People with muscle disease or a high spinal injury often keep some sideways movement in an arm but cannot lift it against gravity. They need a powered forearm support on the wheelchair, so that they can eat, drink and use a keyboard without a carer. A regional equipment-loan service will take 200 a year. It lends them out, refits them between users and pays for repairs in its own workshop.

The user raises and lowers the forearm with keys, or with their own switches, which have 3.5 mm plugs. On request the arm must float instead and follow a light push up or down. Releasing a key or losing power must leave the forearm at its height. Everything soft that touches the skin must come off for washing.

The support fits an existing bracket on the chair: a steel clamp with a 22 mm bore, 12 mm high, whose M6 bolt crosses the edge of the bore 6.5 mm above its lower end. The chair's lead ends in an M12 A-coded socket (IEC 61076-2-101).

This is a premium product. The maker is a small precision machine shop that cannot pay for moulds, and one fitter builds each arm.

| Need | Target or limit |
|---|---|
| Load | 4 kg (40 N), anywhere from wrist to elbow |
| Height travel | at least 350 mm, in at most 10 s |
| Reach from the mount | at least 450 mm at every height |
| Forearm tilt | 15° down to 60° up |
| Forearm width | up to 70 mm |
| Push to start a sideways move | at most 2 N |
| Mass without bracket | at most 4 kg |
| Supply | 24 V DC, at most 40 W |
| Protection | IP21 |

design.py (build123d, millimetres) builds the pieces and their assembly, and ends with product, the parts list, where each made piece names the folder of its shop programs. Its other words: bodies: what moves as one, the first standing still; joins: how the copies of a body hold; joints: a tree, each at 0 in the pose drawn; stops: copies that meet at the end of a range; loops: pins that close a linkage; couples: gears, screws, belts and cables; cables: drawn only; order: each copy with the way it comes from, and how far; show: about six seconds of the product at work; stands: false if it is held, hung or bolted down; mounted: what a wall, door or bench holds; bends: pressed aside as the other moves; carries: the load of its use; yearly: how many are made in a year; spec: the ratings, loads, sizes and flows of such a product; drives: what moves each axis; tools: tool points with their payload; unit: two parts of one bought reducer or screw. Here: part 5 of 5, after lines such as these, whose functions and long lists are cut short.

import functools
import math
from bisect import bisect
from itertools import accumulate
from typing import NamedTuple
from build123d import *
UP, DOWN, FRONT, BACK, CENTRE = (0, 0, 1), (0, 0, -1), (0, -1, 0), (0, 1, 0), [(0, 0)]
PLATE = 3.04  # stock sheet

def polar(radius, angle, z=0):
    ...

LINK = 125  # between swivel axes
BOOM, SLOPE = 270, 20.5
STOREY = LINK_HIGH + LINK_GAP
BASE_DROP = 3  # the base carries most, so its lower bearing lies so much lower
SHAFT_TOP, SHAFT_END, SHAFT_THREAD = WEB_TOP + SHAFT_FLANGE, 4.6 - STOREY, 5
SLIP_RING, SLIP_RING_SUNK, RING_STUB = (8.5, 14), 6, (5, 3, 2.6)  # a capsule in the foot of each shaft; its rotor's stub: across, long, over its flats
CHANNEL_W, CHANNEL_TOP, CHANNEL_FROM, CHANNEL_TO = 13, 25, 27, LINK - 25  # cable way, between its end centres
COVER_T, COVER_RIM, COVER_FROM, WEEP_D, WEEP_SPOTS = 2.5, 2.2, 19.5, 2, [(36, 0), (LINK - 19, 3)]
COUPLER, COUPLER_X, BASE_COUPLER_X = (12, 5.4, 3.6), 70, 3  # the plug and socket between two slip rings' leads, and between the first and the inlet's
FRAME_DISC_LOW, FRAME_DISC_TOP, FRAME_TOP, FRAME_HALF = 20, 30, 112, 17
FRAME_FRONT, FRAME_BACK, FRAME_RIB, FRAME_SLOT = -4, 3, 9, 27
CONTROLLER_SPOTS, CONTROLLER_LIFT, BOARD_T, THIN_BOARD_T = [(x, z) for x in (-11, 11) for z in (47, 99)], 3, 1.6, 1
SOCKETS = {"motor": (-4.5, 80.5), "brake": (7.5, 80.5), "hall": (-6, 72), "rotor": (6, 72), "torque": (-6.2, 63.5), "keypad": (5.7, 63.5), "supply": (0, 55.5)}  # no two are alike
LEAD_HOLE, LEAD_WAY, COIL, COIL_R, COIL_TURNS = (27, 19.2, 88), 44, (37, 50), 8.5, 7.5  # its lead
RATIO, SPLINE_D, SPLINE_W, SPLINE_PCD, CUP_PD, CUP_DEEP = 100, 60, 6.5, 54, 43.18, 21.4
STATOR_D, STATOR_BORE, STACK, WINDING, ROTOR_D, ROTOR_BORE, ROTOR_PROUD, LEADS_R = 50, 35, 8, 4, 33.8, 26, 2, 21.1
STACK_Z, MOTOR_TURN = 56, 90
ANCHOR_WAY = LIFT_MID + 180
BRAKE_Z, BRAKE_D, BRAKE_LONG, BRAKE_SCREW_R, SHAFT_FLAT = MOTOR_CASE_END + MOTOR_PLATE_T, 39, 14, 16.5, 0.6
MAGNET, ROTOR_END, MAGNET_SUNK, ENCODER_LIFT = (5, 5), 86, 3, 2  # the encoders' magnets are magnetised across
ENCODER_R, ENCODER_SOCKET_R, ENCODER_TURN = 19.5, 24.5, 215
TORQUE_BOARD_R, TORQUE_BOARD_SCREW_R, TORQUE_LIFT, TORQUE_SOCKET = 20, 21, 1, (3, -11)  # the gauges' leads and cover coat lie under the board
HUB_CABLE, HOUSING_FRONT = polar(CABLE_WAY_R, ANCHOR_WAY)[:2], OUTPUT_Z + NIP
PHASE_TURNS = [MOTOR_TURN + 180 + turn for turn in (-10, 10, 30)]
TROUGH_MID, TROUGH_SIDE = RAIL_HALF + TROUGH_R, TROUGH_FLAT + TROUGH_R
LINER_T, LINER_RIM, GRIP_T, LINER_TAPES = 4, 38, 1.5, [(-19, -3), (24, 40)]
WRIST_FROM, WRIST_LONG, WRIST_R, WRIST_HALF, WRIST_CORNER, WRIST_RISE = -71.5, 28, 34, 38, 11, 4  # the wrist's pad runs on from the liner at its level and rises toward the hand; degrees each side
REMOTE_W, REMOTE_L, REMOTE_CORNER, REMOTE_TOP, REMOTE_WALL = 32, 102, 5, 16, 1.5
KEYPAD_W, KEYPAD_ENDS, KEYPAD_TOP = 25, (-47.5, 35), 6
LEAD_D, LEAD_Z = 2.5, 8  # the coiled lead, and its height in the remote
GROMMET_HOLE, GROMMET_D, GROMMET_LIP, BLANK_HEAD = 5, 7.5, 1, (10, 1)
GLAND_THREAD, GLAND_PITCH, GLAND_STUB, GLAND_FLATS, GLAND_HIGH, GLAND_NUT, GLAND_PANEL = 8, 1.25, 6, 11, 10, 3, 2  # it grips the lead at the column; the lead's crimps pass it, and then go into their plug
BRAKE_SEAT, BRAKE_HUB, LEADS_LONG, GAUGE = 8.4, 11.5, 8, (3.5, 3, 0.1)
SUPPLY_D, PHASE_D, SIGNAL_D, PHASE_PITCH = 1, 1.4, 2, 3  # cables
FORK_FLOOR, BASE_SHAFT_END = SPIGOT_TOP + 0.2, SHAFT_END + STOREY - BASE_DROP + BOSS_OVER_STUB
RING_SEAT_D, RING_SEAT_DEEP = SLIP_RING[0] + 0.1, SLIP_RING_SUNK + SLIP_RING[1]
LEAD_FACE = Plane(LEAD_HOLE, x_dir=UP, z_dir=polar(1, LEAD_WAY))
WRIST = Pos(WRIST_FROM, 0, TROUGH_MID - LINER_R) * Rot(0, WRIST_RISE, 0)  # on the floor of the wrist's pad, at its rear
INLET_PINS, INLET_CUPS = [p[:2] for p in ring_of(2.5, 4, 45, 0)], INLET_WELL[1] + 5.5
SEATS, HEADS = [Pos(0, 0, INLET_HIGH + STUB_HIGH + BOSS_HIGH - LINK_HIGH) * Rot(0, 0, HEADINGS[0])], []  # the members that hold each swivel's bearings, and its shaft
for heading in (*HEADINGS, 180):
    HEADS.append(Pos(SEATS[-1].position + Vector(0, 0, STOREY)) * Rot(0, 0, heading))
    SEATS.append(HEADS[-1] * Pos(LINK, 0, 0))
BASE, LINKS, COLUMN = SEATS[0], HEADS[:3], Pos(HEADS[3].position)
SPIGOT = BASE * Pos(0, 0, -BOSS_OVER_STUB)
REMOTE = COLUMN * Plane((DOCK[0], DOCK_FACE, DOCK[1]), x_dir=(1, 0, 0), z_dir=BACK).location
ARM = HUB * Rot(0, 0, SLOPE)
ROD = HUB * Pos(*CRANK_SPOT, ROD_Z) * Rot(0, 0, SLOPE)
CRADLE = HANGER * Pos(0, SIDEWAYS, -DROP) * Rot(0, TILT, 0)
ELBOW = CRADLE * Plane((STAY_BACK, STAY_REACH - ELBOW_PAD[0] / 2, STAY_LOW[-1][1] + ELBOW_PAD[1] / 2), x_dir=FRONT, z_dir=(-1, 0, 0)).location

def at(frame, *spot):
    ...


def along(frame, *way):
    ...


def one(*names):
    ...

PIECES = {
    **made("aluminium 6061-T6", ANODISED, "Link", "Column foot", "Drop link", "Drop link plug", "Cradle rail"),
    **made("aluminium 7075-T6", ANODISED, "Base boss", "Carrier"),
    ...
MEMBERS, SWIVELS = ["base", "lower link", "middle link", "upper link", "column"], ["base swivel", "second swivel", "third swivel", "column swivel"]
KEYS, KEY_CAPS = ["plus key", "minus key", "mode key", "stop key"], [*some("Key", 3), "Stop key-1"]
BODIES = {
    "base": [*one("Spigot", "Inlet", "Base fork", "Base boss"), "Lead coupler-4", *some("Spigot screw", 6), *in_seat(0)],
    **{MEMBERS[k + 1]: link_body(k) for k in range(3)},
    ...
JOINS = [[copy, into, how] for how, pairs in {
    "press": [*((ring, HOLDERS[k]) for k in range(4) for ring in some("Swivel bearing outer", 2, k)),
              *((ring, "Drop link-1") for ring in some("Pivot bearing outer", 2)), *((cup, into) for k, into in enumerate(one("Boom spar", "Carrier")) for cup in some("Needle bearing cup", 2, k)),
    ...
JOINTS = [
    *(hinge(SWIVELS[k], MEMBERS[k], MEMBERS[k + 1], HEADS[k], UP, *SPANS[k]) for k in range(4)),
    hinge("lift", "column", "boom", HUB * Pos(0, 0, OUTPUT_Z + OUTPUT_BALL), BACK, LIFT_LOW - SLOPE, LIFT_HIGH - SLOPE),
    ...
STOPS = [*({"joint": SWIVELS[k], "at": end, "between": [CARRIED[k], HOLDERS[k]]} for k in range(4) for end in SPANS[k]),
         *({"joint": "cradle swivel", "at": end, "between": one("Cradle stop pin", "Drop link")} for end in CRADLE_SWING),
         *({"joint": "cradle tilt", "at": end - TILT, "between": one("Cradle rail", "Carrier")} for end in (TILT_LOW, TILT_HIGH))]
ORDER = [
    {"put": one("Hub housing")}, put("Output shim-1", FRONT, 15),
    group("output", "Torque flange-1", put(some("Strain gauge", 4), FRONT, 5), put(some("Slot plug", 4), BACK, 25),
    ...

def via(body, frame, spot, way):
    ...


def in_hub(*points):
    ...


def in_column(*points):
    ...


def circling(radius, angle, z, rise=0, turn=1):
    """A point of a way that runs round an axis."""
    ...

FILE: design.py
def to_socket(name, side=0):
    x, z = SOCKETS[name]
    return in_column(((x + side, 8, z), FRONT), ((x + side, FRAME_FRONT - CONTROLLER_LIFT, z), FRONT))


def down_the_hub(x):
    """Along the motor housing and through the cover's notch into the column."""
    y = -math.sqrt(34.3**2 - x**2)
    return [*in_hub(((x, y, 60), DOWN), ((x, y - 7.5, 52.5), FRONT)), *in_column(((-x, 20, 94), DOWN))]


RING_TOPS = [SHAFT_END + RING_SEAT_DEEP - drop for drop in (BASE_DROP, 0, 0, 0)]
RING_FOOT, CORE_BEND, AHEAD, BEHIND = SLIP_RING_SUNK - RING_STUB[1], 3.5 * SUPPLY_D, (1, 0, 0), (-1, 0, 0)
WELL_BEND, WELL_LEVEL = CORE_BEND + 0.1, FORK_FLOOR - COUPLER[2] / 2


def in_well(left, *points):
    """One of two cores that lie side by side, so far to the left of a level way."""
    return [via("base", SPIGOT, Vector(spot) + Vector(UP).cross(Vector(way)) * left, way) for spot, way in points]


def from_inlet(y):
    """From the base's coupler once round the well to a solder cup: slack enough to plug it with the spigot held 20 mm off."""
    end, low, (cup, _) = COUPLER[0] / 2, INLET_CUPS - 1, INLET_PINS[0]
    last = [((7, -1.5, low), BACK), ((3.7, cup, low), BEHIND), ((cup + 0.5, cup, low), BEHIND)] if y > 0 else [((cup, -cup - 0.5, low), BACK)]
    return [*in_well(-y, ((BASE_COUPLER_X, end, WELL_LEVEL), BACK), ((BASE_COUPLER_X - WELL_BEND, end + WELL_BEND, WELL_LEVEL), BEHIND), ((-6.6, 1.5, low + 1), FRONT), ((-1.5, -6.1, low), AHEAD)), *in_well(0, *last)]


def from_base_coupler(y):
    """Round the well and through the fork's slot into the first slip ring's rotor."""
    end = -COUPLER[0] / 2
    return [*in_well(y, ((BASE_COUPLER_X, end, WELL_LEVEL), FRONT), ((BASE_COUPLER_X - WELL_BEND, end - WELL_BEND, WELL_LEVEL), BEHIND), ((-2 * WELL_BEND, -WELL_BEND, WELL_LEVEL), BACK), ((-WELL_BEND, 0, WELL_LEVEL), AHEAD)),
            *(via("base", SPIGOT, (0, y, z), UP) for z in (WELL_LEVEL + WELL_BEND, BASE_SHAFT_END + RING_FOOT))]


def to_coupler(k, y):
    """From the slip ring in link k's shaft, across under the cap, and in a loop through the channel, which lets the cover come off."""
    over, low, middle = (SHAFT_TOP + CHANNEL_TOP) / 2, COVER_T + COUPLER[2] / 2, CHANNEL_TOP / 2 + 1
    return [via(MEMBERS[k + 1], HEADS[k], (x, y, z), way) for (x, z), way in (
        ((0, RING_TOPS[k]), UP), ((0, over - CORE_BEND), UP), ((CORE_BEND, over), AHEAD), ((CHANNEL_FROM, over), AHEAD), ((COUPLER_X, over), AHEAD), ((COUPLER_X + 5, over - 5), DOWN), ((COUPLER_X, middle), BEHIND),
        ((COUPLER_X - 20, middle), BEHIND), ((COUPLER_X - 25, low + 4.5), DOWN), ((COUPLER_X - 20, low), AHEAD), ((COUPLER_X - COUPLER[0] / 2, low), AHEAD))]


def from_coupler(k, y):
    """Along the cover, under the nut and through the fork's slot into the next slip ring's rotor."""
    low, dip = COVER_T + COUPLER[2] / 2, COVER_T - SUPPLY_D / 2
    return [via(MEMBERS[k + 1], HEADS[k], (x, y, z), way) for (x, z), way in (
        ((COUPLER_X + COUPLER[0] / 2, low), AHEAD), ((LINK - 28, low), AHEAD), ((LINK - 14, dip), AHEAD), ((LINK - CORE_BEND, dip), AHEAD), ((LINK, dip + CORE_BEND), UP), ((LINK, SHAFT_END + STOREY + RING_FOOT), UP))]


def to_controller(x):
    return [*in_column(((x, 0, RING_TOPS[3]), UP), ((x, 0, FRAME_DISC_TOP), UP), ((x, 5.2, 38), (0, 0.87, 0.5)), ((x, 15, 47), UP)), *to_socket("supply", x)]


def cable(d, finish, *points):
    return {"d": d, "finish": finish, "through": list(points)}


LEAD_OUT, LEAD_IN = polar(1, LEAD_WAY), polar(-1, LEAD_WAY)
# Rails
#   24 V, 2 A slow fuse: wheelchair battery, the chair's lead with its own fuse, M12 inlet, a slip ring in each swivel with a coupler in the base and in each link, controller J1; feeds the three half bridges and the brake switch
#   3.3 V, 0.3 A: step-down converter on the controller; feeds the microcontroller, the stop latch, Hall sensors, both encoders, the gauge bridge and the keypad
# Loads and inputs
#   motor, 3.4 A, 5 A peak: three half bridges with a shunt each, which their driver trips at about 7 A; J2, three phase leads
#   brake, 24 V 0.2 A: low-side switch with an output of its own, J3, brake cable; it closes without power
#   Hall sensors: J4, Hall cable; rotor encoder: J5, encoder cable
#   strain gauges and output encoder: torque board, J6, torque cable with a loop in the barrel
#   plus, minus, mode and stop keys, a switch jack for each, and the lamp: keypad board, J7, coiled lead
#   The stop key, its jack, a pulled lead or a driver fault clears a latch: the brake closes at once, the bridges go off 0.1 s later, and both stay so until the mode key, or a switch in its jack, is pressed
#   Below 10 degrees down the boom closes on the column: there the controller runs at a quarter speed, and stops and lifts back when the gauges feel 1 N m (20 N in the gap) less than the arm's weight
# Each cable ends in a plug on its board's socket, and thin leads join the gauges to the torque board; neither is drawn
CABLES = [
    *(cable(SUPPLY_D, colour, *run) for y, colour in ((0.55, "red plastic"), (-0.55, "black plastic"))
      for run in (from_inlet(y), from_base_coupler(y), *(way(k, y) for k in range(3) for way in (to_coupler, from_coupler)), to_controller(y))),
    *(cable(PHASE_D, colour, *in_hub((polar(LEADS_R, turn, STACK_Z + STACK + WINDING + LEADS_LONG), UP), (polar(27.5, 270 + (turn - 270) * 0.6, 81.5), polar(1, 270 - (turn - 270) * 0.6)), ((1.7 * k - 0.8, -34, 74.5), DOWN)),
            *down_the_hub(1.7 * k - 0.8), *to_socket("motor", PHASE_PITCH * (1 - k))) for k, (turn, colour) in enumerate(zip(PHASE_TURNS, ("red plastic", "yellow plastic", "blue plastic")))),
    cable(SIGNAL_D, "grey plastic", *in_hub((polar(LEADS_R, MOTOR_TURN, STACK_Z + STACK + WINDING + 2.5), UP), (polar(LEADS_R, MOTOR_TURN, 74.5), UP), circling(23.5, 111, 82), circling(27, 160, 82), circling(31, 205, 80.5),
                                            circling(35, 250, 73.5, -0.9)), *down_the_hub(-4), *in_column(((-1, 17, 79), (-0.5, -0.2, -1))), *to_socket("hall")),
    cable(SIGNAL_D, "black plastic", *in_hub((polar(BRAKE_D / 2, 255, 83.5), polar(1, 255)), (polar(26, 255, 83.5), polar(1, 255)), (polar(34, 257, 75.5), DOWN)), *down_the_hub(-7), *in_column(((8, 18.5, 88), DOWN)), *to_socket("brake")),
    cable(SIGNAL_D, "grey plastic", *in_hub((polar(ENCODER_SOCKET_R, ENCODER_TURN, BRAKE_Z + BRAKE_LONG + ENCODER_LIFT), DOWN), (polar(ENCODER_SOCKET_R, ENCODER_TURN, 87.5), DOWN), (polar(33.5, 235, 77), polar(1, 280, -0.45))),
          *down_the_hub(-10.5), *in_column(((8, 18, 79), (-0.2, -0.1, -1))), *to_socket("rotor")),
    cable(SIGNAL_D, "grey plastic", *(via("boom", ARM, *point) for point in (((*TORQUE_SOCKET, 10.7), (1, 0, 0)), ((9, -11, 10.5), (1, 0, -0.1)), ((19, -18, 8), (0.2, -1, 0)), circling(30, -67, 8, turn=-1))),
          *in_hub(circling(30, 250, 8, turn=-1), circling(22.5, 207, 8, turn=-1), (polar(30, ANCHOR_WAY, 8), polar(1, ANCHOR_WAY)), ((*HUB_CABLE, 15), UP), ((*HUB_CABLE, 50.5), UP), circling(36, 199, 57.5), circling(36, 226, 57),
                  ((-14.5, -40, 52.5), (0.15, -1, -0.1))), *in_column(((14, 19.5, 94), DOWN), ((6, 19, 73), (-0.6, -0.1, -0.8))), *to_socket("torque")),
    # The remote's lead is gripped by its sheath at both ends; behind the gland its cores hang in a slack loop, so no pull reaches a plug
    cable(SIGNAL_D, "grey plastic", *in_column((LEAD_FACE.offset(-GLAND_NUT).origin, LEAD_IN), (LEAD_FACE.offset(-GLAND_STUB).origin, LEAD_IN), (LEAD_FACE.offset(-GLAND_STUB - 6.5).origin - Vector(0, 0, 6.5), DOWN),
                                               ((19.5, 13, 56), DOWN), ((13, 14.5, 49.5), BEHIND), ((SOCKETS["keypad"][0], 15, 56.5), UP)), *to_socket("keypad")),
    cable(LEAD_D, "black rubber", *in_column((LEAD_FACE.offset(-GLAND_NUT).origin, LEAD_OUT), (LEAD_FACE.offset(GLAND_HIGH + 1).origin, LEAD_OUT)),
          *(via("column", COLUMN * Pos(*COIL), *circling(COIL_R, 90 * k, 85 - 1.5 * k, -0.11)) for k in range(int(4 * COIL_TURNS) + 1)),
          *in_column(((29, 39, 12), DOWN), ((18, 36.5, 0.5), (-1, -0.1, 0))), *(via("column", REMOTE, (0, y, LEAD_Z), FRONT) for y in (REMOTE_L / 2 + GROMMET_LIP, KEYPAD_ENDS[1] - 4))),
]

product = {
    "name": "Powered forearm support for a wheelchair",
    "yearly": 200,
    "pieces": PIECES,
    "bodies": BODIES,
    "joins": JOINS,
    "joints": JOINTS,
    "stops": STOPS,
    "loops": [{"between": ["rod", "drop link"], "at": at(ROD, BOOM, 0, PLATE / 2), "axis": list(BACK)}],
    "couples": [{"follows": "lift rotor", "drive": "lift", "ratio": -RATIO, "between": one("Wave generator", "Flexspline"), "unit": True}],
    # 0.25 N m x 100 x 70 % all day; the controller limits the peak to 5 A
    "drives": [{"joint": "lift", "by": one("Motor stack", "Motor rotor"), "rated": 17, "peak": 25, "speed": 21, "brake": True}],
    "tools": [{"on": "Cradle shell-1", "at": at(CRADLE, 0, 0, TROUGH_MID), "payload_kg": 4}],
    "carries": [{"on": one("Cradle shell"), "newtons": 40}],
    "bends": [["Key membrane-1", cap] for cap in KEY_CAPS],
    "cables": CABLES,
    "order": ORDER,
    "show": [{"move": {"lift": -35, "base swivel": -15, "second swivel": 45, "third swivel": -45, "column swivel": 10, "cradle swivel": 20, "cradle tilt": -15}, "seconds": 1.8},
             {"move": {"lift": -25, "base swivel": 10, "second swivel": 20, "third swivel": -10, "column swivel": -30, "cradle swivel": 40, "cradle tilt": 10}, "seconds": 1.2},
             {"move": {"lift": 25, "base swivel": 25, "second swivel": -20, "third swivel": 25, "column swivel": 20, "cradle swivel": 10, "cradle tilt": 40}, "seconds": 2.4},
             {"move": {"lift": 0, "base swivel": 0, "second swivel": 0, "third swivel": 0, "column swivel": 0, "cradle swivel": 0, "cradle tilt": 0}, "seconds": 1.4}],
    "stands": False,
    "mounted": one("Spigot"),
    "spec": {"grams": 3000, "volts": 24, "watts": 40, "ip": 21,
             "loads": [{"on": "Elbow stay-1", "newtons": 40, "way": along(CRADLE, 1, 0, 0), "at": at(ELBOW)}, {"on": "Wrist rest-1", "newtons": 40, "way": list(DOWN), "at": at(CRADLE * WRIST, -WRIST_LONG / 2, 0, -LINER_T - GRIP_T)}]},
}
